We make airsoft accessories and sell them through dealers. Players and game marshals want a small radio-controlled, four-wheeled camera rover that scouts ahead and carries a game module: a prop, a sensor or a beacon. It is driven by eye from its picture, over grass, roots and rubble, and is shot at with 6 mm pellets. It works in showers and splashes, not in standing water, at 0 to 35 °C. One switch must stop everything, and so must loss of signal. It recharges overnight from a common USB-C supply.

Modules are fixed. The body is 54 x 107 mm and 52 mm deep. Two side arms, 30 mm long fore and aft, make it 86 mm wide over the top 32 mm. Low in each arm, 35.5 mm from the centreline, is a slot 8.9 mm long by which it is held. Players change modules in the field without tools.

We are a small workshop with printers, a laser, a bench mill and a lathe. Nearby firms mould, cast, fold, turn, anodise and assemble circuit boards.

| Target | Limit |
|---|---|
| Made a year | 100 |
| Length x width, for the carton | 430 x 320 mm |
| Mass without module | 3.3 kg |
| Module | 0.5 kg |
| Force to seat or free it | 60 N |
| Speed on level grass | 1 m/s |
| Turns round in a passage of | 550 mm |
| Clearance under mid-body / elsewhere | 55 / 30 mm |
| Level drop, laden | 0.3 m |
| Mixed driving on a charge | 30 min |
| Picture and control, line of sight | 200 m |
| Supply for players' own devices | 2 A at battery voltage |
| Parts and outside work, each | €350 |
| Tooling, in all | €2,000 |

---

**What grass and a 0.3 m drop ask**

I allow 2.9 kg for the rover, so 3.4 kg laden, or 8.3 N a wheel. The drop brings 3.4 x 9.81 x 0.3 = 10 J, 2.5 J a wheel. If a foam-filled tyre gives 15 mm, the peak is 2 x 2.5 / 0.015, about 330 N a wheel. The module then presses on its seat with 0.5/3.4 of the total, 194 N, which is more than a hand does.

The 550 mm passage decides the steering. Steered front wheels need room to swing and a curve to turn in. Driving the two sides against each other turns the rover within its own diagonal, and needs no linkage. The price is scrubbing tyres. With a wheelbase of 254 mm, a track of 236 mm and a grip of 0.7, each wheel must push with 0.7 x 8.3 x 127/173 = 4.3 N. At a radius of 64 mm that is 0.27 N m.

Tyres of 128 mm put the axles, and a belly level with them, 64 mm up. Wheels of 100 mm would give 50 mm and miss the target. I buy short-course model wheels with glued tyres and foam, because a tyre mould alone would eat the tooling money.

**A deep bay leaves little room**

The module takes 52 mm of a 72 mm hull. Between the underside of the bay and the hatch there are 12 mm: enough for a circuit board, not for a pack 24 mm thick. Putting the pack there would drop the belly to 52 mm, under the limit. At each end, only 9.5 mm remain between bay and hull wall, so a 22 mm camera does not fit either.

So the rover grows outward. A camera box closes the front of the hull and a radio box the rear. On each side hangs an arched housing, 32 mm deep, whose legs slope down at 38° to the axles. The left arch holds the pack and the right one is the same piece, with its room free.

The widths add up: hull 112, two housings 64, two 4 mm gaps and two 52 mm tyres make 288 mm. The gap is narrow, and a small stone can lodge there. That stays open: the legs need scrapers, or the gap more width, which would lengthen the lever on every shaft.

**Four drives inside 32 mm legs**

A straight gearmotor of this torque is about 65 mm long. Across the leg it would add 33 mm a side and bring the width to 354 mm. One motor a side with belts down both legs would take the pack's place. I choose a bought right-angle worm gearmotor in each leg, 40:1, with its motor lying up the slope. It gives 0.35 N m rated and 1 N m peak against the 0.27 N m of a turn. At 11.1 V it runs free at 185 rpm, or 1.24 m/s.

The wheel's middle lies 36 mm outside the gearbox face, too far for gearbox bushes alone. A ball bearing, 8 x 19 x 6 mm, goes 31 mm inboard of the wheel's middle. Taking the gearbox's far bush at the shaft's inner end, 25 mm behind it, it sees 330 x 56/25 = 740 N, against a rating of 910 N. The shaft bends by 330 x 31 = 10.2 N m: a little over 200 MPa at 8 mm, but 480 MPa at 6 mm, which would bend ordinary shaft steel. Hence the 8 mm shaft.

Bearing and gearmotor share one plate of 6061 aluminium, 8 mm thick, let into the outer wall of the leg. It is also the heat path. The gearmotor keeps 0.5 mm of air to the plastic round its window. I estimate that a drive sheds 7 W for good, at half the rated torque, and bears rated torque for about 7 minutes. A 70 °C switch on each motor opens its circuit after that. A bought brass hexagon joins shaft and wheel.

**Printed, because of the tooling limit**

A hundred sets a year and €2,000 of tooling rule out moulds for eleven different plastic shapes. Folded sheet would suit the housings, but a watertight cross-shaped bay would need welding. I print all eleven in PETG, which takes summer heat better than PLA, and melt brass inserts in where screws go.

The hull prints deck down, with the bay as a closed tub, so rain that falls into it leaves by two tubes through the belly, clear of the board. The housings print outer face down, so that the layers run along the legs. One housing shape serves both sides. Flat and folded metal comes off the laser: motor plates (their bearing seats are bored afterwards), the bay's spring clips, and a 1.2 mm aluminium liner that spreads the transmitter's 2 W in the radio box.

The housings screw into the edges of the end boxes, which are 12 mm thick there. A wheel's 330 N acts 62 mm outside that joint, and the screws are 62 mm apart in height, so the lower one is pulled with about 330 N. Friction takes the shear at first; after 0.3 mm of slip, short spigots round the screws share it with them.

Each module slot snaps over a waisted bow of 0.3 mm spring steel, 9 mm wide. The bow is about 1 mm longer than the slot, and one of its feet slides. I estimate 17 N to seat a module and 24 N to free it, but 7 to 55 N over the spread of play and friction. The stiff end sets the width: bows 13 mm wide would take up to 80 N, 20 N over the limit, and 9 mm brings that to 80 x 9/13 = 55 N. The loose end is only 7 N against a module's weight of 5 N, so its hold upside down and in a drop has to be tested.

The lens window is 2 mm polycarbonate, put in from the front, so that a pellet drives it onto its shoulder.

**Current, leads and the stop**

Four stalled motors take 14.4 A. With 3 A for accessories and the radios, that makes about 18 A, which a 15 A fuse bears for seconds. The main switch cuts every load. The board has one bridge per motor, and its firmware is to stop all on loss of signal. Players' devices connect to a two-pole spring terminal at the rear, on a 3 A fuse.

No lead crosses a moving joint. Motor pairs run up the legs, through ports in the hull, and by loops to the board. Every lead to the board ends in a keyed plug that passes its port, and has enough slack for the hatch to be lowered.

**Putting it together**

Inserts, clips and bay floor go into the hull first. The end boxes are filled on the bench and screwed on. Each housing gets its motor plates, gearmotors and leg covers, then goes on over a flat plate, so that the axles lie parallel. Then come the pack, the hatch with its board, the lids, hubs and wheels, and the antenna before first power. Later, two screws open the lid over the pack, which lifts out on a ribbon, and four open the hatch.

**Against the brief**

- Size: met, 382 x 288 mm over the tyres, of 430 x 320.
- Mass: met by estimate, to be weighed. Bought parts make 1.7 kg, other metal and leads about 0.4 kg, prints 1.1 kg if solid: 3.2 of 3.3 kg. My estimate of 2.9 kg needs sparser infill, to be settled with the drop test.
- Module: 0.5 kg, met: a drop bends the bay's 2 mm bottom to 19 MPa at most, of 35. It has 0.5 mm a side; whether its arms clear the clips' 1.9 mm screw heads is to be checked. Its force and its hold are to be tested on the tightest and the loosest module; I expect 55 N at the stiff end and 7 N at the loose one, which may need a catch.
- Speed: to be tested. I expect about 1.17 m/s at 11.1 V if grass drags with a tenth of the weight, and 1.05 m/s when the pack is down to 10 V.
- Turning: met, 478 mm across the diagonal, of 550. A turn needs more than the continuous torque, so long spells of turning will trip the thermal switches; the firmware must limit them.
- Clearance: met, 64 mm under the body and 35 mm under the legs, for 55 and 30.
- Drop: to be tested. It is the legs' limit: I expect about 30 MPa at a motor-plate boss, where a solid print bears 35. If one cracks, its 2.5 mm ledge must grow.
- Running time: to be tested. The 2.2 Ah pack allows 4.4 A for 30 minutes; level grass should take about 2 A. With 2 A for players' devices, and turns at about 5 A, it can fall short: the pack must grow, or the buyer exclude them.
- Charging: met, 2.2 Ah at 0.7 A is a little over three hours, plus the slow end of the charge.
- Range: to be tested. The transmitter gives 200 mW on an outside antenna, where the EU allows 25 mW e.i.r.p. without a licence. A weaker one must replace it for sale there.
- Accessory supply: met, 2 A through a fuse, plug and terminal rated 3 A.
- Showers, pellets, roots, rubble, 0 and 35 °C: to be tested. The housings keep out only coarse dirt and drain through their floors. Wet reaches the pack's plug, the motors' tabs and, by open ports, the board: sleeves, grommets and a coating must be added.
- One stop switch: met, it cuts every load. Signal loss: to be tested with the firmware.
- Cost, tooling and print hours for 100 a year: not costed; due before release, against €350 and €2,000. Printing, bought wheels and drives, and one housing for both sides serve it.

design.py (build123d, millimetres) builds the pieces and their assembly, and ends with product, the parts list, where each made piece names the folder of its shop programs. Its other words: bodies: what moves as one, the first standing still; joins: how the copies of a body hold; joints: a tree, each at 0 in the pose drawn; flexible: thin and springy; rolls: how it runs on the floor; cables: drawn only; order: each copy with the way it comes from, and how far; show: about six seconds of the product at work; along: threaded on before the wire is fixed; in_place: wound, tied or threaded where it sits; carries: the load of its use; yearly: how many are made in a year; spec: the ratings, loads, sizes and flows of such a product; drives: what moves each axis; tools: tool points with their payload; tolerances: datums, sizes and fits that matter, by piece. Part 1 of 2:

FILE: design.py
"""Skid-steered camera rover with a module bay. x is to its right, y forward, z up."""
import math

from build123d import *


# Chassis
WHEELBASE, TRACK = 254, 236
TYRE_D, TYRE_W = 128, 52
AXLE_Z = TYRE_D / 2  # the belly lies level with the axles
HULL_W, HULL_L, HULL_H = 112, 138, 72
WALL, THIN_WALL = 3, 2.5
PLAY = 0.2  # a side, between printed pieces
PATTERN_PLAY = 0.3  # a side, where spigots or tubes far apart go in at once; their screws have coarse holes
SEAM, LEAD_IN = 0.4, 0.4
COLUMN = 13  # corner columns of the hull
REBATE = 1.5  # lap of the belly hatch and the top strips
PORT_W, SIDE_PORT_H, END_PORT_H = 10, 16, 44  # cable ports
MOTOR_PORT_Y, POWER_PORT_Y, SIDE_PORT_Z = HULL_L / 2 - COLUMN - PORT_W / 2, -28, 54
DRAIN_D = 4
END_PORT_PITCH, END_PORT_Z = 13, 30

# Module bay
BAY_W, BAY_L, BAY_DEPTH, BAY_CHAMFER = 55, 108, 52, 2
NOTCH_W, NOTCH_L, NOTCH_DEPTH, NOTCH_FLOOR = 87, 31, 32, 8
FLOOR_Z = HULL_H - BAY_DEPTH
TUB_Z, TUB_T, GUTTER = FLOOR_Z - WALL, 2, 1.5  # the bay's closed bottom, under its floor plate
BAY_DRAINS, DRAIN_TUBE_D = [(6, 51.5), (-6, -51.5)], 7
FLOOR_SCREWS = [(0, 0), *((x, y) for x in (-20.5, 20.5) for y in (-46, 46))]
CLIP_T, CLIP_W, CLIP_R, CLIP_SPAN, CLIP_SHOULDER_Z = 0.3, 9, 2, 10, 5.5
CLIP_LEAD, CLIP_HOOK = 20, 30  # flanks above and below the shoulders, degrees from upright
CLIP_HOLE_Y, CLIP_HEEL_Y, CLIP_TOE_Y, CLIP_TAB_Y, CLIP_TAB_W, CLIP_SILL = -9, -12, 15, 18.5, 8, 0.5
CLIP_X = (BAY_W + NOTCH_W) / 4
CLIP_SHIFT = 0.5  # of the bow toward its sliding foot, which brings the stiff shoulder into line with the 8.9 mm slot in a module's lug
TAB_POCKET_L, TAB_POCKET_H = 4, 1.5

# Belly hatch and drive board
HATCH_SCREWS = [(x, y) for x in (-48, 48) for y in (-61, 61)]
POST_D = 8
SOUND_HOLE, MEMBRANE_D, MEMBRANE_T = 4, 10, 0.2
BOARD_W, BOARD_L, BOARD_T, BOARD_R, BOARD_Z, BOARD_HOLE = 96, 76, 1.6, 3, 7, 3.2
BOARD_SCREWS = [(x, y) for x in (-22, 22) for y in (-33, 33)]
BOARD_TOP = BOARD_Z + BOARD_T
MOTOR_PLUGS = [(43, 23), (43, 10), (-43, 10), (-43, 23)]
POWER_PLUG, SWITCH_PLUG, BUZZER = (-36, -21.5), (-36, -31), (24, -18)
VIDEO_PLUG_X, RADIO_PLUG_X, OUTPUT_PLUG_X, CHARGE_PLUG_X = -12, 0, 12, 34
CHARGER_AT, CHARGER_W, CHARGER_L, CHARGER_T, CHARGER_LIFT = (38.5, -11), 18, 30, 1.2, 2.5
CHARGER_HEADERS = [(0, -13), (4, 13)]  # in and out, from its middle; it fits one way round only
VH_PITCH, XT30_PITCH, XH_PITCH, PH_PITCH = 3.96, 5, 2.5, 2
VH_PINS, XT30_PINS, HEADER_PINS = (VH_PITCH, 1.7), (XT30_PITCH, 1.8), (2.54, 1)  # pitch and hole
CHARGER_PINS = [(CHARGER_AT[0] + x, CHARGER_AT[1] + y) for x, y in CHARGER_HEADERS]
PLUG_H, PLUG_OUT, XH_H, PH_H = 16, 2, 6, 4.8

# End boxes: x across, y up, z out from the hull's end
CAP_T = 12
DECK_L = HULL_L + 2 * CAP_T
BOX_W, CAMERA_BOX_H, REAR_BOX_H, BOX_OUT = 64, 44, 48, 33
BOX_R, BOX_EDGE_R, BOX_ROOT_R = 6, 3, 5
BOX_END = CAP_T + BOX_OUT
MOUTH_W, MOUTH_H, MOUTH_R, MOUTH_WALL = 44, 31, 5, 5
CAP_SCREWS = [(x, y) for x in (-48, 48) for y in (-20, 20)]  # under the leg covers' flanges
CAP_DOWELS = [(-48, 0), (48, 0)]
CAP_SCREW_Z = 6
PLATE_W, PLATE_H, PLATE_R = 57, 37, 4
PLATE_SCREWS = [(x, y) for x in (-24.5, 24.5) for y in (-14, 14)]
SCOOP_W, SCOOP_MOUTH, SCOOP_SKIN, SCOOP_R = 44, 59, 1.5, 3
LENS_Y, LENS_HOLE, WINDOW_D, WINDOW_T = 3.5, 19, 22, 2
CAMERA_W, CAMERA_PIVOT, EAR_W = 26, 18, 10
ROD_X, ROD_Z, ROD_L = -20, 34, 116
WIRE_X, WIRE_Z, WIRE_H, WIRE_D, WIRE_HOLE = 10, 8, 26, 1.2, 1.4
SOCKET_Z, SOCKET_W, SOCKET_T = 27, 14, 6
SOCKET_L = 14
SWITCH_Y, SWITCH_Z, SWITCH_BUSH = 5, 28, 12
SWITCH_L, SWITCH_W, SWITCH_DEPTH, SWITCH_LEADS, SWITCH_RIB = 23, 14, 14, 10, 2
TERMINAL_Y, TERMINAL_W, TERMINAL_H, TERMINAL_T, TERMINAL_POLE = 3, 47, 21, 3, 7
TERMINAL_SCREWS = [(-18.5, TERMINAL_Y), (18.5, TERMINAL_Y)]
SMA_D, SMA_PITCH, SMA_HOLE, SMA_NUT = 6.35, 0.706, 6.5, 2  # SMA jack, 1/4-36 UNS
RECEIVER_W, RECEIVER_H, RECEIVER_L = 24, 8, 26
RADIO_T, RADIO_W, RADIO_H, RADIO_NECK, RADIO_OFFSET = 8, 20, 22, 3, 6  # video transmitter
SPREADER_T, SPREADER_R, SPREADER_L, SPREADER_GAP, SPREADER_TOP_X, SPREADER_FOOT_X = 1.2, 1.3, 38, 0.5, -12, 25
SPREADER_X, SPREADER_TOP = WALL + SPREADER_GAP - BOX_W / 2, REAR_BOX_H / 2 - WALL  # its outer faces
SPREADER_FOOT, SPREADER_END = SPREADER_GAP - SPREADER_TOP, BOX_END - MOUTH_WALL - SPREADER_GAP
RECEIVER_DROP = REAR_BOX_H / 2 - SPREADER_FOOT - SPREADER_T

# Side housings: x along the rover, y up from the axles, z out from the hull's side
SIDE_W = 32
LEG_ANGLE = math.degrees(math.atan2(HULL_H, WHEELBASE - DECK_L))
LEG_R = HULL_H / 2 * math.cos(math.radians(LEG_ANGLE))
LEGS = [Location((WHEELBASE / 2, 0, 0), 180 - LEG_ANGLE), Location((-WHEELBASE / 2, 0, 0), LEG_ANGLE)]
SIDE_SCREWS = [(x, y) for x in (-(HULL_L + CAP_T) / 2, (HULL_L + CAP_T) / 2) for y in (5, HULL_H - 5)]
SIDE_SCREW_Z, TUBE_W, SPIGOT_D, SPIGOT_L = 27, 10, 6.4, 2
COVER_SCREWS = [(0, 23.5), (62, 23.5), (0, -23.5), (30, -23.5)]  # up the leg and across it
FLANGE_W, TIP_CUT = 12, 1
FORK_PLAY, FORK_LEAD_IN = 0.4, 1  # of each cover's flange on its end box, for the scatter of six prints
TONGUE_W, TONGUE_H, TONGUE_ARC = 1.2, 0.8, 120  # locates a cover on the leg's round end
STRIP_W, STRIP_SCREW_X, LUG_H = SIDE_W - WALL, 64, 8
SHELF_Y, STOP_H = 8, 12  # battery shelf
PACK_L, PACK_H, PACK_T, STRAP_W, STRAP_T, STRAP_Y = 106, 34, 24, 16, 1.5, 16
RIBBON_W, RIBBON_T, RIBBON_H, RIBBON_TAB = 12, 0.3, 54, 8
XT60_L, XT60_PITCH, XT60_T, XT60_Y = 24, 7.2, 8, 37
FUSE_L, FUSE_X, FUSE_Y = 24, -79, -24
SIDE_DRAINS, SIDE_DRAIN_Z = [(end * x, y) for end in (-1, 1) for x, y in ((WHEELBASE / 2, -LEG_R), (PACK_L / 2 + 9, 0))], 5
CUSHION_W, CUSHION_T = 20, 3

# Wheel drive: origin on the gearmotor's face, x up the leg, z along the axle
RECESS, LEDGE_T, BOSS_H, MOUNT_PLAY = 6, 2.5, 9, 0.3  # the motor plate's seat in the leg's outer wall
MOTOR_Z = SIDE_W - RECESS
MOUNT_T, MOUNT_R, MOUNT_END, MOUNT_CORNER = 8, 24, 34, 5  # motor plate
MOUNT_SCREWS = [(x, y) for x in (0, 28) for y in (-20.5, 20.5)]
GEARBOX_L, GEARBOX_W, GEARBOX_T, GEARBOX_R, GEARBOX_NOSE, GEARBOX_FEET = 46, 32, 21.5, 3, 15, 2
MOTOR_AIR = 0.5  # between the gearmotor and the leg
MOTOR_SCREWS = [(x, y) for x in (-9, 24) for y in (-9, 9)]
CAN_D, CAN_L, CAN_Y, TAB_L, TAB_Y = 24.4, 31, 4, 3, 8
CAN_Z = -GEARBOX_FEET - GEARBOX_T / 2
CAN_END = GEARBOX_L - GEARBOX_NOSE + CAN_L
CUTOUT_L, CUTOUT_W, CUTOUT_T, CUTOUT_X = 20, 7.5, 3.6, 46  # thermal switch on the can
CUTOUT_Y = CAN_Y - (CAN_D + CUTOUT_T) / 2
TIE_W, TIE_T = 2.5, 1
SHAFT_D, SHAFT_FLAT, SHAFT_L, SHAFT_FIT = 8, 7, 22, 0.03
BEARING_D, BEARING_W, BEARING_INNER, BEARING_LIP = 19, 6, 11.5, 16.5  # 698 ball bearing, sealed
BEARING_SEAT = BEARING_D - 0.01  # the middle of M7
HUB_AF, HUB_L, HUB_NOSE_D, HUB_NOSE_L, HUB_CHAMFER = 12, 30, 11, 2.5, 1  # 12 mm wheel hexagon
HUB_BORE_L, HUB_THREAD_L, HUB_TAP_DRILL = 15, 10, 3.3
HUB_CORNER = HUB_AF / math.sqrt(3)
SET_SCREWS, SET_SCREW_D, SET_SCREW_L = (5.5, 11.5), 3, 4  # places along the hub; both bear on the shaft's flat

# Wheel: origin in the tyre's middle plane, z outward
WHEEL_Z = (TRACK - HULL_W) / 2 - MOTOR_Z
HUB_END = MOUNT_T + HUB_L - WHEEL_Z
RIM_WALL, RIM_FILLET, DRAFT = 2, 0.8, 1.5
INNER_SEAT_R, INNER_FLANGE_R, INNER_SEAT_Z = 42, 45, -22
OUTER_SEAT_R, OUTER_FLANGE_R, OUTER_SEAT_Z, RIM_EYE_R = 29, 33, 16, 26.5
BEAD_W, EYE_STEP_W, EYE_STEP_H = 3.5, 1.8, 0.8
SPOKES, SPOKE_W, SPOKE_T, SPOKE_SLOT_W, SPOKE_SLOT_L, SPOKE_SLOT_R = 5, 11.5, 3.5, 4, 10, 18.5
BOSS_R, BOSS_Z, SPOKE_FLARE_R, SPOKE_END_Z, WEB_T, SOCKET_DEPTH = 10.5, 5.5, 22, 13, 3, 5
TREAD_DEPTH, CARCASS, CROWN_W, SIDEWALL_R = 2, 2, 15.5, 52
TREAD_REPEATS, ROW_W, ROW_GAP, LUG_L, LUG_W, BAR_W, SIPE = 12, 14, 1.5, 10, 12.5, 3, 1.2

# Screws and heat-set inserts
M2_CLEAR, M3_CLEAR, M3_COARSE, M4_CLEAR = 2.4, 3.4, 3.6, 4.5
M2_HEAD_HOLE, M2_HEAD_H, M3_HEAD_HOLE, M3_SINK = 4.4, 1.6, 6.2, 6.8
M2_POCKET, M3_POCKET = (1.5, 6), (2, 7.5)  # radius and depth
DOWEL_D, DOWEL_L = 3, 10

UP = (Align.CENTER, Align.CENTER, Align.MIN)
DOWN = (Align.CENTER, Align.CENTER, Align.MAX)
FLIP = Location((0, 0, 0), (180, 0, 0))
HALF_TURN = Location((0, 0, 0), 180)


def seats(points, z, way=1):
    """Places at height z whose own z points up (way 1) or down (way -1)."""
    return [Location((x, y, z), (0 if way > 0 else 180, 0, 0)) for x, y in points]


def facing(point, way):
    return Location(Plane(origin=point, z_dir=way))


def cover_points(end):
    """The cover screws of the leg at that end of a side housing."""
    return [(-end * p.X, p.Y) for p in ((LEGS[1] * Location(s)).position for s in COVER_SCREWS)]


# Where each group lies on the hull, and the insert seats of each printed piece
REAR_END = Location((0, -HULL_L / 2, HULL_H / 2), (90, 0, 0))
RIGHT_SIDE = Location(Plane(origin=(HULL_W / 2, 0, 0), x_dir=(0, 1, 0), z_dir=(1, 0, 0)))
ENDS, SIDES = [HALF_TURN * REAR_END, REAR_END], [RIGHT_SIDE, HALF_TURN * RIGHT_SIDE]
CLIP_SEATS = seats([(x, CLIP_HOLE_Y) for x in (-CLIP_X, CLIP_X)], HULL_H - NOTCH_DEPTH)
FLOOR_SEATS = seats(FLOOR_SCREWS, TUB_Z)
HULL_SEATS = seats(HATCH_SCREWS, WALL, -1) + [end * seat for end in ENDS for seat in seats(CAP_SCREWS, 0)]
CAP_SEATS = [facing((way * (HULL_W / 2 - SPIGOT_L), y - HULL_H / 2, CAP_T / 2), (way, 0, 0)) for way in (-1, 1) for _, y in SIDE_SCREWS[:2]]
COVER_SEATS = seats(cover_points(1) + cover_points(-1), 0, -1)
MOUNT_SEATS = [leg * seat for leg in LEGS for seat in seats(MOUNT_SCREWS, MOTOR_Z)]
STRIP_SEATS = [facing((x, HULL_H - WALL, STRIP_W / 2), (0, 1, 0)) for x in (-STRIP_SCREW_X, STRIP_SCREW_X)]


def make_hull():
    """Deck, bay and four walls, open at the belly. The bay is a closed tub, which drains through the belly."""
    with BuildPart() as hull:
        Box(HULL_W, HULL_L, HULL_H, align=UP)
        chamfer(hull.edges().group_by(Axis.Z)[-1], SEAM)
        with BuildSketch():
            Rectangle(HULL_W - 2 * WALL, HULL_L - 2 * WALL)
            with GridLocations(HULL_W - COLUMN, HULL_L - COLUMN, 2, 2):
                Rectangle(COLUMN, COLUMN, mode=Mode.SUBTRACT)
        extrude(amount=HULL_H - WALL, mode=Mode.SUBTRACT)
        Box(HULL_W - 2 * REBATE, HULL_L - 2 * REBATE, WALL, align=UP, mode=Mode.SUBTRACT)
        # the bay and its two notches hang from the deck; the notches' front wall is thicker, for the clips' tabs
        with Locations((0, 0, HULL_H)):
            Box(BAY_W + 2 * THIN_WALL, BAY_L + 2 * THIN_WALL, HULL_H - TUB_Z + TUB_T, align=DOWN)
            with Locations((0, TAB_POCKET_L / 2)):
                Box(NOTCH_W + 2 * THIN_WALL, NOTCH_L + 2 * THIN_WALL + TAB_POCKET_L, NOTCH_DEPTH + NOTCH_FLOOR, align=DOWN)
            Box(BAY_W, BAY_L, HULL_H - TUB_Z, align=DOWN, mode=Mode.SUBTRACT)
            Box(NOTCH_W, NOTCH_L, NOTCH_DEPTH, align=DOWN, mode=Mode.SUBTRACT)
        chamfer(hull.faces().sort_by(Axis.Z)[-1].inner_wires()[0].edges(), BAY_CHAMFER)
        # blind bosses for the floor's screws, and two drain tubes
        with Locations(*FLOOR_SEATS):
            Cylinder(POST_D / 2, M2_POCKET[1] + REBATE, align=DOWN)
            Cylinder(*M2_POCKET, align=DOWN, mode=Mode.SUBTRACT)
        with Locations(*BAY_DRAINS):
            Cylinder(DRAIN_TUBE_D / 2, TUB_Z, align=UP)
        chamfer(hull.edges().group_by(Axis.Z)[0].filter_by(GeomType.CIRCLE), LEAD_IN)
        with Locations(*BAY_DRAINS):
            Cylinder(DRAIN_D / 2, TUB_Z, align=UP, mode=Mode.SUBTRACT)
        # cable ports to the side housings and the end boxes; each passes its lead's plug
        ports = [(side, end * MOTOR_PORT_Y) for side in (-1, 1) for end in (-1, 1)] + [(-1, POWER_PORT_Y)]
        with Locations(*[(side * (HULL_W - WALL) / 2, y, SIDE_PORT_Z) for side, y in ports]):
            Box(WALL, PORT_W, SIDE_PORT_H, mode=Mode.SUBTRACT)
        with Locations(*ENDS):
            with Locations(*[(k * END_PORT_PITCH, END_PORT_Z - HULL_H / 2) for k in (-1, 0, 1)]):
                Box(PORT_W, END_PORT_H, WALL, align=DOWN, mode=Mode.SUBTRACT)
            with Locations(*CAP_DOWELS):
                Cylinder(DOWEL_D / 2 + PLAY / 2, DOWEL_L / 2, align=DOWN, mode=Mode.SUBTRACT)
        with Locations(*HULL_SEATS):
            Cylinder(*M3_POCKET, align=DOWN, mode=Mode.SUBTRACT)
        with Locations(*CLIP_SEATS):
            Cylinder(M2_POCKET[0], NOTCH_FLOOR - REBATE, align=DOWN, mode=Mode.SUBTRACT)
            with Locations((0, (NOTCH_L + TAB_POCKET_L) / 2 - CLIP_HOLE_Y)):  # blind pocket in which the clip's tab slides and dips
                Box(CLIP_TAB_W + 1, TAB_POCKET_L, TAB_POCKET_H, align=UP, mode=Mode.SUBTRACT)
    return hull.part


def make_belly_hatch():
    """Carries the drive board on four bosses. The bay's drain tubes pass through it, and a membrane closes the buzzer's hole."""
    with BuildPart() as hatch:
        Box(HULL_W - 2 * (REBATE + PLAY), HULL_L - 2 * (REBATE + PLAY), WALL, align=UP)
        chamfer(hatch.edges().filter_by(Axis.Z), 1)
        with Locations(*BOARD_SCREWS):
            Cylinder(POST_D / 2, BOARD_Z, align=UP)
        fillet(hatch.edges().filter_by(GeomType.CIRCLE).filter_by_position(Axis.Z, WALL, WALL), 1.5)
        with Locations(*seats(BOARD_SCREWS, BOARD_Z)):
            Cylinder(M3_POCKET[0], BOARD_Z - REBATE, align=DOWN, mode=Mode.SUBTRACT)
        with Locations(*seats(HATCH_SCREWS, 0, -1)):
            CounterSinkHole(M3_COARSE / 2, M3_SINK / 2, WALL, 90)
        with Locations(*seats(BAY_DRAINS, WALL)):
            CounterSinkHole(DRAIN_TUBE_D / 2 + PATTERN_PLAY, DRAIN_TUBE_D / 2 + PATTERN_PLAY + LEAD_IN, WALL, 90)
        with Locations(BUZZER):
            Hole(SOUND_HOLE / 2)
    return hatch.part


def make_bay_floor():
    """The module's seat, on the tub's rough bottom. Its lower edge is a gutter that leads to the drains."""
    with BuildPart() as floor:
        Box(BAY_W - 2 * PLAY, BAY_L - 2 * PLAY, WALL, align=DOWN)
        chamfer(floor.edges().group_by(Axis.Z)[-1], LEAD_IN)
        chamfer(floor.edges().group_by(Axis.Z)[0], GUTTER)
        with Locations(*FLOOR_SCREWS):
            CounterBoreHole(M2_CLEAR / 2, M2_HEAD_HOLE / 2, M2_HEAD_H)
    return floor.part


CLIP_WAIST = [CLIP_SPAN / 2 - (CLIP_SHOULDER_Z - z) * math.tan(math.radians(CLIP_HOOK)) for z in (0, CLIP_SILL)]
CLIP_APEX = CLIP_SHOULDER_Z + CLIP_SPAN / 2 / math.tan(math.radians(CLIP_LEAD))
CLIP_BOW = [(-CLIP_WAIST[0], 0), (-CLIP_SPAN / 2, CLIP_SHOULDER_Z), (0, CLIP_APEX), (CLIP_SPAN / 2, CLIP_SHOULDER_Z), (CLIP_WAIST[1], CLIP_SILL)]
CLIP_LINE = [(CLIP_HEEL_Y, 0), *((y + CLIP_SHIFT, z) for y, z in CLIP_BOW), (CLIP_TAB_Y, CLIP_SILL)]


def make_bay_clip():
    """A waisted spring bow. One foot is screwed down, and the stiff shoulder over it only guides the slot in a module's lug. The other shoulder
    gives 1 mm, at under 650 MPa, while its foot slides. The two clips take about 17 N to seat a module and 24 N to free it (7 to 55 over play and friction)."""
    with BuildPart() as clip:
        with BuildSketch(Plane.YZ):
            with BuildLine(Location((0, CLIP_T / 2))):
                FilletPolyline(*CLIP_LINE, radius=CLIP_R + CLIP_T / 2)
            trace(line_width=CLIP_T)
        extrude(amount=CLIP_W / 2, both=True)
        with Locations(*[(way * (CLIP_W + CLIP_TAB_W) / 4, CLIP_TOE_Y) for way in (-1, 1)]):
            Box((CLIP_W - CLIP_TAB_W) / 2, CLIP_W, CLIP_SHOULDER_Z, align=(Align.CENTER, Align.MIN, Align.CENTER), mode=Mode.SUBTRACT)
        with Locations((0, CLIP_HOLE_Y)):
            Cylinder(M2_CLEAR / 2, 4 * CLIP_T, mode=Mode.SUBTRACT)
    return clip.part


def end_box(height):
    """What the camera box and the rear box share: a plate that closes the hull, and a hollow box blended into it."""
    with BuildPart() as box:
        Box(HULL_W, HULL_H, CAP_T, align=UP)
        chamfer(box.edges().group_by(Axis.Z)[0].filter_by(Axis.X), SEAM)
        with BuildSketch(Plane.XY.offset(CAP_T)):
            RectangleRounded(BOX_W, height, BOX_R)
        extrude(amount=BOX_OUT)
        fillet(box.faces().filter_by(Plane.XY).sort_by(Axis.Z)[1].inner_wires()[0].edges(), BOX_ROOT_R)
        fillet(box.edges().group_by(Axis.Z)[-1], BOX_EDGE_R)
        with BuildSketch():
            RectangleRounded(BOX_W - 2 * WALL, height - 2 * WALL, BOX_R - WALL)
        extrude(amount=BOX_END - MOUTH_WALL, mode=Mode.SUBTRACT)
        with BuildSketch():
            RectangleRounded(MOUTH_W, MOUTH_H, MOUTH_R)
        extrude(amount=BOX_END, mode=Mode.SUBTRACT)
        with Locations(*seats(PLATE_SCREWS, BOX_END)):
            Cylinder(M2_POCKET[0], MOUTH_WALL, align=DOWN, mode=Mode.SUBTRACT)
        with Locations(*seats(CAP_SCREWS, CAP_T)):
            CounterBoreHole(M3_CLEAR / 2, M3_HEAD_HOLE / 2, CAP_T - CAP_SCREW_Z, CAP_T)
        with Locations(*CAP_DOWELS):
            Cylinder(DOWEL_D / 2 + PLAY / 2, DOWEL_L / 2 + 0.5, align=UP, mode=Mode.SUBTRACT)
        with Locations(*CAP_SEATS):
            Cylinder(*M3_POCKET, align=DOWN, mode=Mode.SUBTRACT)
            Cylinder(SPIGOT_D / 2 + PATTERN_PLAY, SPIGOT_L, align=UP, mode=Mode.SUBTRACT)
    return box.part


def make_camera_box():
    return end_box(CAMERA_BOX_H)


BOX_TOP = Plane(origin=(0, REAR_BOX_H / 2, 0), x_dir=(1, 0, 0), z_dir=(0, 1, 0))  # its y runs back to the hull
ROD_SEAT, WIRE_SEAT, SOCKET_SEAT = (BOX_TOP.location * Location((x, -z)) for x, z in ((ROD_X, ROD_Z), (WIRE_X, WIRE_Z), (0, SOCKET_Z)))
SWITCH_SEAT = Location((BOX_W / 2, SWITCH_Y, SWITCH_Z), (0, 90, 0))


def make_rear_box():
    with BuildPart() as scoop:
        with BuildSketch(BOX_TOP) as plan:
            half = [(SCOOP_W / 2, -SCOOP_SKIN), (SCOOP_MOUTH / 2, -CAP_T), (HULL_W / 2, -CAP_T), (HULL_W / 2, -BOX_END)]
            Polygon(*[(-x, y) for x, y in half], *half[::-1], align=None)
            fillet(plan.vertices().group_by(Axis.Y)[-1], SCOOP_R + 1)
            fillet(plan.vertices().filter_by(lambda v: abs(abs(v.X) - SCOOP_MOUTH / 2) < 0.1), 2 * SCOOP_R)
        extrude(amount=HULL_H / 2)
        fillet(scoop.edges().group_by(Axis.Y)[0].filter_by_position(Axis.Z, 0, CAP_T + 1), SCOOP_R)
    with BuildPart() as box:
        add(end_box(REAR_BOX_H))
        add(scoop.part, mode=Mode.SUBTRACT)
        with Locations(ROD_SEAT):
            Hole(SMA_HOLE / 2, WALL + 1)
        with Locations(WIRE_SEAT):
            Hole(WIRE_HOLE / 2, WALL + 1)
        with BuildSketch(Plane(SOCKET_SEAT)):
            SlotOverall(SOCKET_W + PLAY, SOCKET_T + PLAY)
        extrude(amount=-WALL, mode=Mode.SUBTRACT)
        with Locations(SWITCH_SEAT):
            Hole(SWITCH_BUSH / 2 + PLAY, WALL + 1)
        with BuildSketch():  # two ribs keep the switch from turning
            with Locations((BOX_W / 2 - WALL, SWITCH_Y)):
                with GridLocations(0, SWITCH_W + 2 * PLAY + SWITCH_RIB, 1, 2):
                    Rectangle(2 * SWITCH_RIB, SWITCH_RIB)
        extrude(amount=BOX_END - MOUTH_WALL)
    return box.part


def make_heat_spreader():
    """Lines the rear box and keeps the transmitter about 30 K over the air. Clamped by the antenna's jack, it also backs up the wall there."""
    web, top, foot = SPREADER_X + SPREADER_T / 2, SPREADER_TOP - SPREADER_T / 2, SPREADER_FOOT + SPREADER_T / 2
    with BuildPart() as spreader:
        with BuildSketch(Plane.XY.offset(SPREADER_END)):
            with BuildLine():
                FilletPolyline((SPREADER_TOP_X, top), (web, top), (web, foot), (SPREADER_FOOT_X, foot), radius=SPREADER_R + SPREADER_T / 2)
            trace(line_width=SPREADER_T)
        extrude(amount=SPREADER_L, dir=(0, 0, -1))
        with Locations(ROD_SEAT):
            Hole(SMA_HOLE / 2, 2 * WALL)
    return spreader.part


def box_plate():
    """The plate on a box's mouth, with a pilot behind it."""
    with BuildPart() as plate:
        with BuildSketch():
            RectangleRounded(PLATE_W, PLATE_H, PLATE_R)
        extrude(amount=WALL)
        chamfer(plate.edges().group_by(Axis.Z)[-1], 0.8)
        with BuildSketch():
            RectangleRounded(MOUTH_W - 2 * PLAY, MOUTH_H - 2 * PLAY, MOUTH_R - PLAY)
        extrude(amount=-WALL)
        chamfer(plate.edges().group_by(Axis.Z)[0], LEAD_IN)
        with Locations(*seats(PLATE_SCREWS, WALL)):
            CounterBoreHole(M2_CLEAR / 2, M2_HEAD_HOLE / 2, M2_HEAD_H, WALL)
    return plate.part


def make_faceplate():
    with BuildPart() as plate:
        add(box_plate())
        with Locations((0, LENS_Y, WALL)):  # the window goes in from the front, so that a pellet drives it onto its shoulder
            CounterBoreHole(LENS_HOLE / 2, WINDOW_D / 2 + PLAY, WALL)
        # two ears hold the camera by its side screws
        for way in (-1, 1):
            with BuildSketch(Plane.YZ.offset(way * CAMERA_W / 2)):
                with Locations((LENS_Y, -CAMERA_PIVOT)):
                    Circle(EAR_W / 2)
                    Rectangle(EAR_W, CAMERA_PIVOT - WALL, align=(Align.CENTER, Align.MIN))
                    Circle(M2_CLEAR / 2, mode=Mode.SUBTRACT)
            extrude(amount=way * THIN_WALL)
    return plate.part


def make_lens_window():
    with BuildPart() as window:
        Cylinder(WINDOW_D / 2, WINDOW_T, align=UP)
    return window.part


def make_rear_cover():
    with BuildPart() as cover:
        add(box_plate())
        with BuildSketch(Plane.XY.offset(WALL)):  # for the terminal's lugs
            with Locations((0, TERMINAL_Y)):
                SlotCenterToCenter(2 * TERMINAL_POLE, 9)
            with Locations(*TERMINAL_SCREWS):
                Circle(M2_POCKET[0])
        extrude(amount=-2 * WALL, mode=Mode.SUBTRACT)
    return cover.part


def leg_outline(end):
    """A leg runs from the full height of the hull's end down to a round about the axle."""
    top, bottom = ((LEGS[1] * Location((0, t))).position for t in (LEG_R, -LEG_R))
    with BuildSketch() as outline:
        with BuildLine():
            Polyline((-end * top.X, top.Y), (end * DECK_L / 2, HULL_H), (end * DECK_L / 2, 0), (-end * bottom.X, bottom.Y))
            ThreePointArc((-end * bottom.X, bottom.Y), (end * (WHEELBASE / 2 + LEG_R), 0), (-end * top.X, top.Y))
        make_face()
    return outline.sketch


def mount_outline(more=0):
    """The motor plate, or so much more all round."""
    with BuildSketch() as outline:
        Circle(MOUNT_R + more)
        Rectangle(MOUNT_END + more, 2 * (MOUNT_R + more), align=(Align.MIN, Align.CENTER))
        fillet(outline.vertices().group_by(Axis.X)[-1], MOUNT_CORNER + more)
    return outline.sketch


def tongue_outline(play=0):
    """An arc along the inner edge of the wall round a leg's end."""
    with BuildSketch() as outline:
        with BuildLine():
            arc = CenterArc((0, 0), LEG_R - WALL + TONGUE_W / 2 + PLAY, 180 - TONGUE_ARC / 2, TONGUE_ARC)
        SlotArc(arc, TONGUE_W + 2 * play)
    return outline.sketch


def make_side_housing():
    """An arch with two legs, open toward the hull. The same piece serves both sides."""
    with BuildSketch() as outline:
        Rectangle(DECK_L, HULL_H, align=(Align.CENTER, Align.MIN))
        add(leg_outline(1))
        add(leg_outline(-1))
    with BuildPart() as side:
        extrude(outline.sketch, SIDE_W, dir=(0, 0, 1))
        chamfer(side.edges().group_by(Axis.Z)[-1] + side.edges().group_by(Axis.Z)[0], SEAM)
        with BuildSketch():
            add(outline.sketch)
            offset(amount=-WALL, kind=Kind.INTERSECTION)
            with Locations(*SIDE_SCREWS):
                Rectangle(TUBE_W, TUBE_W, mode=Mode.SUBTRACT)
            for end in (-1, 1):  # ribs for the leg covers' inserts
                with Locations(*cover_points(end)):
                    Rectangle(POST_D, POST_D, rotation=-end * LEG_ANGLE, mode=Mode.SUBTRACT)
            for end in (-1, 1):  # lugs for the top strip
                with Locations((end * (STRIP_SCREW_X + CAP_T / 4), HULL_H - WALL)):
                    Rectangle(CAP_T + POST_D / 2, LUG_H, align=(Align.CENTER, Align.MAX), mode=Mode.SUBTRACT)
        extrude(amount=STRIP_W, dir=(0, 0, 1), mode=Mode.SUBTRACT)
        with Locations((0, HULL_H - WALL, STRIP_W)):
            Box(HULL_L, WALL, STRIP_W, align=(Align.CENTER, Align.MIN, Align.MAX), mode=Mode.SUBTRACT)
        with BuildSketch(Plane.ZY):  # the strip's ledge slopes underneath, so that the pack slides past it
            Polygon((STRIP_W, HULL_H - WALL), (STRIP_W - REBATE, HULL_H - WALL), (STRIP_W - REBATE, HULL_H - WALL - 1), (STRIP_W, HULL_H - WALL - 1 - 3 * REBATE), align=None)
        extrude(amount=HULL_L / 2, both=True)
        # shelf with end stops for the battery, grooved for its ribbon and notched for its strap
        with BuildSketch() as shelf:
            with Locations((0, SHELF_Y - THIN_WALL)):
                Rectangle(PACK_L + 1 + 2 * THIN_WALL, STOP_H + THIN_WALL, align=(Align.CENTER, Align.MIN))
            with Locations((0, SHELF_Y)):
                Rectangle(PACK_L + 1, STOP_H, align=(Align.CENTER, Align.MIN), mode=Mode.SUBTRACT)
                Rectangle(RIBBON_W + 4, RIBBON_T + PLAY, align=(Align.CENTER, Align.MAX), mode=Mode.SUBTRACT)
            chamfer(shelf.vertices().group_by(Axis.Y)[-1].sort_by(Axis.X)[1:3], REBATE)
        extrude(amount=STRIP_W)
        with BuildSketch(Plane.XZ.offset(-SHELF_Y).shift_origin((-STRAP_Y, SHELF_Y, 0))):  # the closed notch is gabled, to print without support
            half, gap = STRAP_W / 2 + 1, (STRIP_W - PACK_T) / 2
            Polygon((-half, STRIP_W), (-half, STRIP_W - gap), (0, STRIP_W - gap - half), (half, STRIP_W - gap), (half, STRIP_W), align=None)
            Rectangle(2 * half, gap, align=(Align.CENTER, Align.MIN))
        extrude(amount=THIN_WALL, dir=(0, -1, 0), mode=Mode.SUBTRACT)
        # behind each wheel, a window with a ledge and four bosses for the motor plate
        for leg in LEGS:
            with BuildSketch(Plane(leg).offset(STRIP_W)):
                add(mount_outline(WALL))
            extrude(amount=WALL - RECESS - LEDGE_T)
            with Locations(*[leg * seat for seat in seats(MOUNT_SCREWS, MOTOR_Z)]):
                Box(POST_D, POST_D + 2, BOSS_H, align=DOWN)
            with BuildSketch(Plane(leg).offset(SIDE_W)):
                add(mount_outline(MOUNT_PLAY))
            extrude(amount=-RECESS, mode=Mode.SUBTRACT)
            with BuildSketch(Plane(leg).offset(MOTOR_Z + MOTOR_AIR)):  # room for the gearmotor, which touches no plastic
                with Locations((-GEARBOX_NOSE - MOTOR_AIR, 0)):
                    RectangleRounded(GEARBOX_L + CAN_L / 2, GEARBOX_W + 2 * MOTOR_AIR, GEARBOX_R + MOTOR_AIR, align=(Align.MIN, Align.CENTER))
            extrude(amount=-BOSS_H - 2 * MOTOR_AIR, mode=Mode.SUBTRACT)
        with Locations(*MOUNT_SEATS):
            Cylinder(*M3_POCKET, align=DOWN, mode=Mode.SUBTRACT)
        with Locations(*[facing((x, y, SIDE_DRAIN_Z), (0, 1, 0)) for x, y in SIDE_DRAINS]):  # drains in the floor and in each leg's end
            Cylinder(DRAIN_D / 2, 2 * (WALL + 1), mode=Mode.SUBTRACT)
        # the screw tubes end in spigots that enter the end boxes
        with Locations(*SIDE_SCREWS):
            Cylinder(SPIGOT_D / 2, SPIGOT_L, align=DOWN)
        chamfer(side.edges().group_by(Axis.Z)[0], LEAD_IN)
        with BuildSketch(*LEGS):
            add(tongue_outline())
        extrude(amount=-TONGUE_H)
        with Locations(*seats(SIDE_SCREWS, SIDE_W)):
            CounterBoreHole(M3_COARSE / 2, M3_HEAD_HOLE / 2, SIDE_W - SIDE_SCREW_Z)
        with Locations(*COVER_SEATS):
            Cylinder(*M3_POCKET, align=DOWN, mode=Mode.SUBTRACT)
        with Locations(*STRIP_SEATS):
            Cylinder(*M2_POCKET, align=DOWN, mode=Mode.SUBTRACT)
    return side.part


def make_leg_cover():
    """Closes the rear right and the front left leg; its flange hides the end box's screws."""
    with BuildPart() as cover:
        extrude(leg_outline(-1), THIN_WALL + FLANGE_W, dir=(0, 0, -1))
        with BuildSketch(Plane.XZ) as room:
            with Locations((-DECK_L / 2 - WALL, -THIN_WALL)):
                Rectangle(DECK_L, 2 * FLANGE_W, align=(Align.MAX, Align.MAX))
            fillet(room.vertices(), THIN_WALL)
            # play and a lead-in on the flange, which slides over the end box
            edge, tip = -DECK_L / 2 - FORK_PLAY, -THIN_WALL - FLANGE_W
            Polygon((edge, 0), (edge, tip + 2 * FORK_LEAD_IN), (edge - FORK_LEAD_IN, tip), (0, tip), (0, 0), align=None)
        extrude(amount=HULL_H, both=True, mode=Mode.SUBTRACT)
        with BuildSketch(LEGS[1]):
            add(tongue_outline(PLAY))
        extrude(amount=-TONGUE_H - PLAY, mode=Mode.SUBTRACT)
        with Locations((-DECK_L / 2, HULL_H)):  # no feather edge at the top
            Box(FLANGE_W, 2 * TIP_CUT, HULL_H, mode=Mode.SUBTRACT)
        with Locations(*cover_points(-1)):
            Hole(M3_CLEAR / 2)
    return cover.part


def make_mirrored_leg_cover():
    """Closes the front right and the rear left leg."""
    blank = make_leg_cover()
    with BuildPart() as cover:
        mirror(blank, Plane.YZ)
    return cover.part


def make_top_strip():
    """The lid of a side housing."""
    with BuildPart() as strip:
        Box(STRIP_W - 2 * PLAY, HULL_L - 2 * PLAY, WALL, align=DOWN)
        chamfer(strip.edges().group_by(Axis.Z)[-1], SEAM)
        with GridLocations(0, 2 * STRIP_SCREW_X, 1, 2):
            CounterBoreHole(M2_CLEAR / 2, M2_HEAD_HOLE / 2, M2_HEAD_H)
    return strip.part


def make_motor_plate():
    """Carries the gearmotor on heat-sink paste, and the wheel bearing, and gives the motor's heat to the air that the wheel stirs.
    A 0.3 m drop of the laden rover is 330 N a wheel: 740 N on the bearing, which is rated 910, and 215 MPa in the shaft."""
    with BuildPart() as plate:
        extrude(mount_outline(), MOUNT_T)
        with Locations((0, 0, MOUNT_T)):
            CounterBoreHole(BEARING_LIP / 2, BEARING_SEAT / 2, BEARING_W)
            CounterSinkHole(BEARING_SEAT / 2, BEARING_SEAT / 2 + LEAD_IN, BEARING_W, 90)
            with Locations(*MOTOR_SCREWS, *MOUNT_SCREWS):
                Hole(M3_CLEAR / 2)
    return plate.part


def make_drive_board():
    """Four H-bridges, mixer, 5 V regulator, video filter, accessory switch and the charger's fuse."""
    with BuildPart() as board:
        with BuildSketch():
            RectangleRounded(BOARD_W, BOARD_L, BOARD_R)
            with Locations(*BOARD_SCREWS):
                Circle(BOARD_HOLE / 2, mode=Mode.SUBTRACT)
            for places, (pitch, hole) in ((MOTOR_PLUGS, VH_PINS), ([POWER_PLUG, SWITCH_PLUG], XT30_PINS), (CHARGER_PINS, HEADER_PINS)):
                with Locations(*places):
                    with GridLocations(pitch, 0, 2, 1):
                        Circle(hole / 2, mode=Mode.SUBTRACT)
        extrude(amount=BOARD_T)
    return board.part


# Bought units


def make_hub():
    """Hexagon coupling from the 8 mm D-shaft to the wheel; its nose stops on the bearing's inner ring."""
    inner, outer = HUB_CORNER - HUB_CHAMFER, HUB_CORNER + HUB_CHAMFER
    with BuildPart() as hub:
        with BuildSketch(Plane.XZ):
            Polygon((0, 0), (HUB_NOSE_D / 2, 0), (HUB_NOSE_D / 2, HUB_NOSE_L), (inner, HUB_NOSE_L), (outer, HUB_NOSE_L + 2 * HUB_CHAMFER),
                    (outer, HUB_L - 2 * HUB_CHAMFER), (inner, HUB_L), (0, HUB_L), align=None)
        revolve()
        with BuildSketch():
            RegularPolygon(HUB_CORNER, 6)
        extrude(amount=HUB_L, mode=Mode.INTERSECT)
        with Locations(FLIP):
            CounterSinkHole(SHAFT_D / 2, SHAFT_D / 2 + LEAD_IN, HUB_BORE_L, 90)
        with Locations((0, 0, HUB_L)):
            CounterSinkHole(2, 2 + LEAD_IN, HUB_THREAD_L, 90)
            Hole(HUB_TAP_DRILL / 2)
        with Locations(*set_screw_seats(HUB_AF / 2)):
            Cylinder(SET_SCREW_D / 2, HUB_AF / 2, align=DOWN, mode=Mode.SUBTRACT)
    return hub.part


def set_screw_seats(radius):
    return [facing((0, radius, z), (0, 1, 0)) for z in SET_SCREWS]


def lean(length):
    return length * math.tan(math.radians(DRAFT))


# The rim's section as (radius, z), from the inner flange outward
RIM_BACK, RIM_FRONT, SPOKE_BACK = INNER_SEAT_Z - RIM_WALL, OUTER_SEAT_Z + RIM_WALL, SPOKE_END_Z - SPOKE_T
RIM_STEP = SPOKE_BACK - (INNER_SEAT_R - OUTER_SEAT_R)
RIM_OUTSIDE = [(INNER_FLANGE_R, RIM_BACK), (INNER_FLANGE_R, INNER_SEAT_Z - 0.2), (INNER_SEAT_R, INNER_SEAT_Z), (INNER_SEAT_R, INNER_SEAT_Z + BEAD_W + 1),
               (INNER_SEAT_R - 0.5, RIM_STEP + 1), (OUTER_SEAT_R, SPOKE_BACK + 1), (OUTER_SEAT_R, OUTER_SEAT_Z), (OUTER_FLANGE_R, OUTER_SEAT_Z + 0.2), (OUTER_FLANGE_R, RIM_FRONT)]
RIM_INSIDE = [(INNER_SEAT_R - RIM_WALL, RIM_BACK), (INNER_SEAT_R - RIM_WALL - lean(RIM_STEP - RIM_BACK), RIM_STEP), (RIM_EYE_R - lean(RIM_FRONT - SPOKE_BACK), SPOKE_BACK)]
RIM_EYE_STEP = [(RIM_EYE_R + EYE_STEP_W, RIM_FRONT), (RIM_EYE_R + EYE_STEP_W, RIM_FRONT - EYE_STEP_H), (RIM_EYE_R, RIM_FRONT - EYE_STEP_H)]
BOSS_PARTING = BOSS_Z - SPOKE_T
RIM_CORNERS = [(INNER_SEAT_R, INNER_SEAT_Z), *RIM_OUTSIDE[5:7], RIM_INSIDE[1], (BOSS_R - 1.5, BOSS_PARTING), (6.5, HUB_END + WEB_T)]  # the inside ones
SPOKE_UNDERSIDE = [(BOSS_R - 4, BOSS_PARTING - 2.2), (OUTER_SEAT_R, SPOKE_BACK + 1.2)]


def rim_corners(section):
    return section.vertices().filter_by(lambda v: any(math.dist((v.X, v.Y), corner) < 0.01 for corner in RIM_CORNERS))


def make_rim():
    """A short-course wheel: a large inner bead, a small outer one, and five split spokes dished to a hexagon socket."""
    with BuildPart() as spoke:
        with BuildSketch() as plan:
            half = [(BOSS_R - 4, SPOKE_W / 2), (SPOKE_FLARE_R, SPOKE_W / 2), (OUTER_SEAT_R, SPOKE_W / 2 + OUTER_SEAT_R - SPOKE_FLARE_R)]
            Polygon(*[(x, -y) for x, y in half], *half[::-1], align=None)
            with Locations((SPOKE_SLOT_R, 0)):
                RectangleRounded(SPOKE_SLOT_L, SPOKE_SLOT_W, RIM_FILLET, mode=Mode.SUBTRACT)
            fillet(plan.vertices().filter_by_position(Axis.X, SPOKE_FLARE_R, SPOKE_FLARE_R), 4 * RIM_FILLET)
        extrude(amount=RIM_FRONT)
        draft(spoke.faces().filter_by(Axis.Z, reverse=True), Plane.XY, DRAFT)
        with BuildSketch(Plane.XZ):
            Polygon(*SPOKE_UNDERSIDE, *[(r, z + SPOKE_T) for r, z in SPOKE_UNDERSIDE[::-1]], align=None)
        extrude(amount=OUTER_SEAT_R, both=True, mode=Mode.INTERSECT)
        Cylinder(RIM_EYE_R + 0.8, RIM_FRONT, align=UP, mode=Mode.INTERSECT)
        Cylinder(BOSS_R - 1, RIM_FRONT, align=UP, mode=Mode.SUBTRACT)
    with BuildPart() as rim:
        with BuildSketch(Plane.XZ) as section:
            Polygon(*RIM_OUTSIDE, *RIM_EYE_STEP, *RIM_INSIDE[::-1], align=None)
            Polygon((M4_CLEAR / 2, HUB_END - SOCKET_DEPTH), (BOSS_R - 1.7, HUB_END - SOCKET_DEPTH), (BOSS_R - 1.5, BOSS_PARTING), (BOSS_R, BOSS_PARTING), (BOSS_R - 0.2, BOSS_Z + 1.5),
                    (6.7, BOSS_Z + 1.5), (6.5, HUB_END + WEB_T), (M4_CLEAR / 2, HUB_END + WEB_T), align=None)
            fillet(rim_corners(section), RIM_FILLET)
        revolve()
        with PolarLocations(0, SPOKES):
            add(spoke.part)
        with BuildSketch(Plane.XY.offset(HUB_END)):  # 12 mm wheel hexagon
            RegularPolygon((HUB_AF + 0.1) / 2, 6, major_radius=False)
        extrude(amount=-SOCKET_DEPTH, taper=-0.6, mode=Mode.SUBTRACT)
        with Locations((0, 0, BOSS_Z + 1.5)):
            with PolarLocations(BOSS_R - 2, SPOKES, 180 / SPOKES):
                Cylinder(0.7, 2, align=DOWN, mode=Mode.SUBTRACT)
    return rim.part


def tyre_side(way, under):
    """Crown and sidewall points of the tyre's section on that side, so far under the top of the tread."""
    return (TYRE_D / 2 - under, way * CROWN_W / 2), (SIDEWALL_R - under / 4, way * (TYRE_W / 2 + (TREAD_DEPTH - under) * (0.3 if under < TREAD_DEPTH else 1)))


def tyre_section(under, outer_wall, inner_wall):
    """The section inside the surface that lies so far under the tread, closed along the two sidewalls."""
    (crown_in, side_in), (crown_out, side_out) = tyre_side(-1, under), tyre_side(1, under)
    with BuildSketch(Plane.XZ) as section:
        with BuildLine():
            crown = Line(crown_in, crown_out)
            TangentArc(crown_out, side_out, tangent=crown % 1)
            TangentArc(crown_in, side_in, tangent=-(crown % 0))
            Polyline(side_out, *outer_wall, *inner_wall[::-1], side_in)
        make_face()
    return section.sketch


TYRE_ROOM = ([(OUTER_FLANGE_R + 1.5, OUTER_SEAT_Z - 0.5), (OUTER_FLANGE_R, OUTER_SEAT_Z - BEAD_W), (OUTER_SEAT_R - 1, OUTER_SEAT_Z - BEAD_W)],
             [(INNER_FLANGE_R + 2.5, INNER_SEAT_Z), (INNER_FLANGE_R + 1, INNER_SEAT_Z + BEAD_W), (OUTER_SEAT_R - 1, INNER_SEAT_Z + BEAD_W)])
GLUE = 0.05
TYRE_WALLS = ([(SIDEWALL_R - 3, TYRE_W / 2 - 0.3), (SIDEWALL_R - 3.3, TYRE_W / 2 - 1.1), (OUTER_FLANGE_R + 0.3, RIM_FRONT - 0.3),
               (OUTER_FLANGE_R + 0.3, OUTER_SEAT_Z + 0.15), (OUTER_SEAT_R + GLUE, OUTER_SEAT_Z - GLUE), (OUTER_SEAT_R + GLUE, 0)],
              [(INNER_FLANGE_R + 0.3, RIM_BACK), (INNER_FLANGE_R + 0.3, INNER_SEAT_Z - 0.15), (INNER_SEAT_R + GLUE, INNER_SEAT_Z + GLUE), (INNER_SEAT_R + GLUE, 0)])

def tread_blocks():
    """One repeat of the tread as (angle, outline); an outline's x runs round the tyre and its y across."""
    step, start, end = 360 / TREAD_REPEATS, ROW_W / 2 + ROW_GAP, TYRE_W / 2 - 1.5
    with BuildSketch() as zigzag:
        Polygon((-5.5, -ROW_W / 2), (1.5, -ROW_W / 2), (1.5, -3.5), (5.5, 3.5), (5.5, ROW_W / 2), (-1.5, ROW_W / 2), (-1.5, 3.5), (-5.5, -3.5), align=None)
        with Locations((-1.5, -3), (1.5, 3)):
            Rectangle(1.6, 3.6, rotation=-30, mode=Mode.SUBTRACT)
    with BuildSketch() as bar:
        Polygon((0, start), (BAR_W, start), (BAR_W / 2, start + 3), (BAR_W / 2, end), (-BAR_W / 2, end), (-BAR_W / 2, start + 3), align=None)
    lugs = []
    for slant in (0, 25):
        with BuildSketch() as lug:
            with Locations((0, start + LUG_W / 2)):
                Rectangle(LUG_L - 0.5, LUG_W)
                Rectangle(LUG_L * 0.6, SIPE, rotation=slant, mode=Mode.SUBTRACT)
                Rectangle(SIPE, LUG_W / 3, align=(Align.CENTER, Align.MIN), mode=Mode.SUBTRACT)
            with Locations((0, start)):
                Rectangle(1.5 * SIPE, LUG_W / 2, mode=Mode.SUBTRACT)
        lugs.append(lug.sketch)
    row = [(k * step / 4, outline) for k, outline in enumerate((lugs[0], bar.sketch, lugs[1], bar.sketch))]
    return [(k * step / 3, zigzag.sketch) for k in range(3)] + row + [(angle + step / 5, outline.rotate(Axis.Z, 180)) for angle, outline in row]


def make_tyre():
    with BuildPart() as repeat:
        for angle, outline in tread_blocks():
            plane = Plane(Location((0, 0, 0), angle) * Plane.YZ.offset(SIDEWALL_R).location)
            with BuildSketch(plane):
                add(outline)
            extrude(amount=TYRE_D / 2 + 1 - SIDEWALL_R, dir=plane.z_dir)
        revolve(tyre_section(0, [], []), mode=Mode.INTERSECT)
        revolve(tyre_section(TREAD_DEPTH + CARCASS / 2, [], []), mode=Mode.SUBTRACT)
    with BuildPart() as tyre:
        revolve(tyre_section(TREAD_DEPTH, *TYRE_WALLS))
        revolve(tyre_section(TREAD_DEPTH + CARCASS, *TYRE_ROOM), mode=Mode.SUBTRACT)
        with PolarLocations(0, TREAD_REPEATS):
            add(repeat.part, clean=False)
    return tyre.part


def make_tyre_foam():
    """The wheel's moulded insert: it fills the tyre and sits on the stepped rim."""
    with BuildPart() as foam:
        revolve(tyre_section(TREAD_DEPTH + CARCASS, *TYRE_ROOM))
        with BuildSketch(Plane.XZ) as drum:
            Polygon((0, RIM_BACK), *RIM_OUTSIDE, (0, RIM_FRONT), align=None)
            fillet(rim_corners(drum), RIM_FILLET)
        revolve(mode=Mode.SUBTRACT)
    return foam.part


def make_gearmotor():
    """Worm gearbox with a 370-size motor."""
    with BuildPart() as motor:
        with BuildSketch(Plane.XY.offset(-GEARBOX_FEET)):
            with Locations((GEARBOX_L / 2 - GEARBOX_NOSE, 0)):
                RectangleRounded(GEARBOX_L, GEARBOX_W, GEARBOX_R)
        extrude(amount=-GEARBOX_T)
        with Locations(*MOTOR_SCREWS):
            Cylinder(3.5, GEARBOX_FEET, align=DOWN)
        Cylinder(SHAFT_D, GEARBOX_FEET, align=DOWN)
        with Locations((GEARBOX_L / 2 - GEARBOX_NOSE, 0, -GEARBOX_FEET - GEARBOX_T)):
            with GridLocations(GEARBOX_L - 7, GEARBOX_W - 7, 2, 2):
                Cylinder(2.2, 1.5, align=DOWN)
        with Locations(Location((CAN_END, CAN_Y, CAN_Z), (0, 90, 0))):
            Cylinder(CAN_D / 2, CAN_L, align=DOWN)
            Cylinder(3.5, 2, align=UP)
            with GridLocations(0, 2 * TAB_Y, 1, 2):
                Box(2.5, 0.5, TAB_L, align=UP)
        with Locations(*MOTOR_SCREWS):
            Hole(1.5, 6)
        Hole(SHAFT_D / 2 + SHAFT_FIT, GEARBOX_T - 1)
    return motor.part


def make_motor_shaft():
    with BuildPart() as shaft:
        with Locations((0, 0, MOUNT_T)):
            Cylinder(SHAFT_D / 2, MOUNT_T + GEARBOX_T - 1.1, align=DOWN)
            Cylinder((SHAFT_D - SHAFT_FIT) / 2, SHAFT_L - MOUNT_T, align=UP)
        chamfer(shaft.edges().sort_by(Axis.Z)[-1], LEAD_IN)
        with Locations((0, SHAFT_FLAT - SHAFT_D / 2, SHAFT_L)):
            Box(SHAFT_D, SHAFT_D - SHAFT_FLAT, 12, align=(Align.CENTER, Align.MIN, Align.MAX), mode=Mode.SUBTRACT)
    return shaft.part


def make_bearing_outer_ring():
    with BuildPart() as ring:
        Cylinder(BEARING_D / 2, BEARING_W, align=UP)
        chamfer(ring.edges().filter_by(GeomType.CIRCLE), 0.3)
        Hole(BEARING_INNER / 2 + 0.2)
    return ring.part


def make_bearing_inner_ring():
    with BuildPart() as ring:
        Cylinder(BEARING_INNER / 2, BEARING_W, align=UP)
        Hole(SHAFT_D / 2)
    return ring.part


def make_battery():
    with BuildPart() as pack:
        Box(PACK_T, PACK_L, PACK_H, align=UP)
        fillet(pack.edges().filter_by(Axis.Y), 2)
    return pack.part


def make_battery_strap():
    """Runs round the pack and under its shelf."""
    with BuildPart() as strap:
        with BuildSketch(Plane.XZ):
            with Locations((0, (PACK_H - THIN_WALL) / 2)):
                RectangleRounded(PACK_T + 2 * STRAP_T, PACK_H + THIN_WALL + 2 * STRAP_T, STRAP_T)
                Rectangle(PACK_T, PACK_H + THIN_WALL, mode=Mode.SUBTRACT)
        extrude(amount=STRAP_W / 2, both=True)
    return strap.part


def make_battery_ribbon():
    """Stuck to the housing's outer wall, it runs under the pack and up to a tab under the lid. A pull lifts the pack above the deck."""
    wall, low = (STRIP_W - RIBBON_T) / 2, -RIBBON_T / 2
    with BuildPart() as ribbon:
        with BuildSketch(Plane.XZ):
            with BuildLine():
                FilletPolyline((-wall, RIBBON_H), (-wall, low), (wall - 1, low), (wall - 1, RIBBON_H), (wall - RIBBON_TAB, RIBBON_H + RIBBON_TAB / 2), radius=2)
            trace(line_width=RIBBON_T)
        extrude(amount=RIBBON_W / 2, both=True)
    return ribbon.part


def make_battery_cushion():
    """Holds the plug or the fuse on the pack, and keeps it off the cells."""
    with BuildPart() as cushion:
        Box(CUSHION_W, XT60_L, CUSHION_T, align=UP)
    return cushion.part


def make_battery_plug():
    """A mated XT60 pair."""
    with BuildPart() as plug:
        Box(16, XT60_L, XT60_T, align=UP)
        chamfer(plug.edges().filter_by(Axis.Y).group_by(Axis.X)[-1], 2.5)
    return plug.part


def make_fuse_holder():
    """Lies on its side; origin under its lead."""
    with BuildPart() as holder:
        with Locations((-4, 0)):
            Box(12, FUSE_L, 12, align=(Align.MIN, Align.CENTER, Align.MIN))
            Box(25, FUSE_L - 4, 12, align=(Align.MIN, Align.CENTER, Align.MIN))  # cap
        fillet(holder.edges().group_by(Axis.X)[-1].filter_by(Axis.Z), 2)
    return holder.part


def make_thermal_switch():
    """Lies along the motor's can, in series with it; origin as the gearmotor's."""
    with BuildPart() as switch:
        with Locations((CUTOUT_X, CUTOUT_Y, CAN_Z)):
            Box(CUTOUT_L, CUTOUT_T, CUTOUT_W)
        fillet(switch.edges().filter_by(Axis.X), 1)
    return switch.part


def make_cable_tie():
    """Draws the thermal switch onto the can, and so anchors the motor's lead; origin as the gearmotor's."""
    with BuildSketch() as bundle:
        Circle(CAN_D / 2)
        with Locations((CUTOUT_Y - CAN_Y, 0)):
            Rectangle(CUTOUT_T, CUTOUT_W)
        back, reach = CUTOUT_Y - CAN_Y - CUTOUT_T / 2, CAN_D / 2
        touch = math.acos(reach / math.hypot(back, CUTOUT_W / 2)) + math.atan2(CUTOUT_W / 2, -back)  # where the tie leaves the can
        half = [(back, CUTOUT_W / 2), (-reach * math.cos(touch), reach * math.sin(touch))]
        Polygon(*half[::-1], *[(x, -y) for x, y in half], align=None)
    with BuildPart() as tie:
        with BuildSketch(Plane.YZ.shift_origin((0, CAN_Y, CAN_Z)).offset(CUTOUT_X)):
            offset(bundle.sketch, TIE_T)
            add(bundle.sketch, mode=Mode.SUBTRACT)
        extrude(amount=TIE_W / 2, both=True)
        with Locations((CUTOUT_X, CUTOUT_Y - CUTOUT_T / 2, CAN_Z)):
            Box(4.5, 4, 4.5, align=(Align.CENTER, Align.MAX, Align.CENTER))
    return tie.part


def make_charger():
    """A module on two pin headers; origin on the drive board's top."""
    with BuildPart() as charger:
        with Locations((0, 0, CHARGER_LIFT)):
            Box(CHARGER_W, CHARGER_L, CHARGER_T, align=UP)
            with Locations((2, 4)):
                Box(8, 8, 5.5, align=UP)  # coil
            with Locations((2, -5)):
                Box(4, 4, 2.2, align=UP)
        with Locations(*CHARGER_HEADERS):
            Box(2 * HEADER_PINS[0], HEADER_PINS[0], CHARGER_LIFT, align=UP)
            with GridLocations(HEADER_PINS[0], 0, 2, 1):
                Cylinder(HEADER_PINS[1] / 2 - 0.1, BOARD_T + 1.5, align=DOWN)
    return charger.part


def make_vent_membrane():
    with BuildPart() as membrane:
        Cylinder(MEMBRANE_D / 2, MEMBRANE_T, align=UP)
    return membrane.part


def make_camera():
    """Origin on the lens axis, between the side screws."""
    with BuildPart() as camera:
        Box(22, 22, 14)
        fillet(camera.edges().filter_by(Axis.Z), 3)
        Cylinder(3, CAMERA_W, rotation=(0, 90, 0))
        Cylinder(6, CAMERA_PIVOT - 5, align=UP)  # M12 lens
        with Locations((0, 0, CAMERA_PIVOT - 1)):
            Cylinder(7, 4, align=DOWN)
            Cone(3, 5.5, 1, align=DOWN, mode=Mode.SUBTRACT)
        with Locations(*[facing((way * CAMERA_W / 2, 0, 0), (way, 0, 0)) for way in (-1, 1)]):
            Hole(1, 5)
    return camera.part


RADIO_SHOULDER = -WALL - SPREADER_T
RADIO_MIDDLE = RADIO_SHOULDER - RADIO_NECK - RADIO_H / 2


def make_video_transmitter():
    """Hangs by its own SMA jack; origin on the outside of the panel."""
    with BuildPart() as radio:
        with Locations((0, 0, RADIO_SHOULDER)):
            Cylinder(SMA_D / 2, 7 - RADIO_SHOULDER, align=UP)
            Box(RADIO_T, RADIO_T, RADIO_NECK, align=DOWN)
        with Locations((0, RADIO_OFFSET, RADIO_MIDDLE)):
            Box(RADIO_T, RADIO_W, RADIO_H)
            with Locations((RADIO_T / 2, 0)):
                with GridLocations(0, 4, 1, 4):
                    Box(4, 2, RADIO_H, mode=Mode.SUBTRACT)
    return radio.part


def make_thermal_pad():
    """As squeezed between the transmitter and the spreader; origin as the transmitter's."""
    with BuildPart() as pad:
        with Locations((-RADIO_T / 2, RADIO_OFFSET, RADIO_MIDDLE)):
            Box(ROD_X - RADIO_T / 2 - SPREADER_X - SPREADER_T, RADIO_W, RADIO_W, align=(Align.MAX, Align.CENTER, Align.CENTER))
    return pad.part


def make_antenna_nut():
    with BuildPart() as nut:
        with BuildSketch():
            RegularPolygon(4, 6, major_radius=False)
            Circle(SMA_D / 2, mode=Mode.SUBTRACT)
        extrude(amount=SMA_NUT)
    return nut.part


def make_rod_antenna():
    with BuildPart() as rod:
        with BuildSketch(Plane.XZ) as section:
            Polygon((0, 0), (4.6, 0), (5.2, 0.6), (5.2, 9), (4.5, 9.3), (4.5, 10), (4.9, 10.3), (4.9, 19), (4.5, 19.3), (4.9, 19.6), (4.9, 33), (4.1, 45), (3.3, ROD_L), (0, ROD_L), align=None)
            fillet(section.vertices().group_by(Axis.Y)[-1].sort_by(Axis.X)[-1], 2.8)
        revolve()
        with Locations((0, 0, 1.5)):  # grip flutes
            with PolarLocations(5.4, 16):
                Cylinder(0.5, 6, align=UP, mode=Mode.SUBTRACT)
        with Locations((-4.9, 0, 24), (4.9, 0, 24)):  # knuckle pin
            Cylinder(1.2, 1.6, rotation=(0, 90, 0), mode=Mode.SUBTRACT)
        Cylinder(SMA_D / 2, 6, align=UP, mode=Mode.SUBTRACT)
    return rod.part
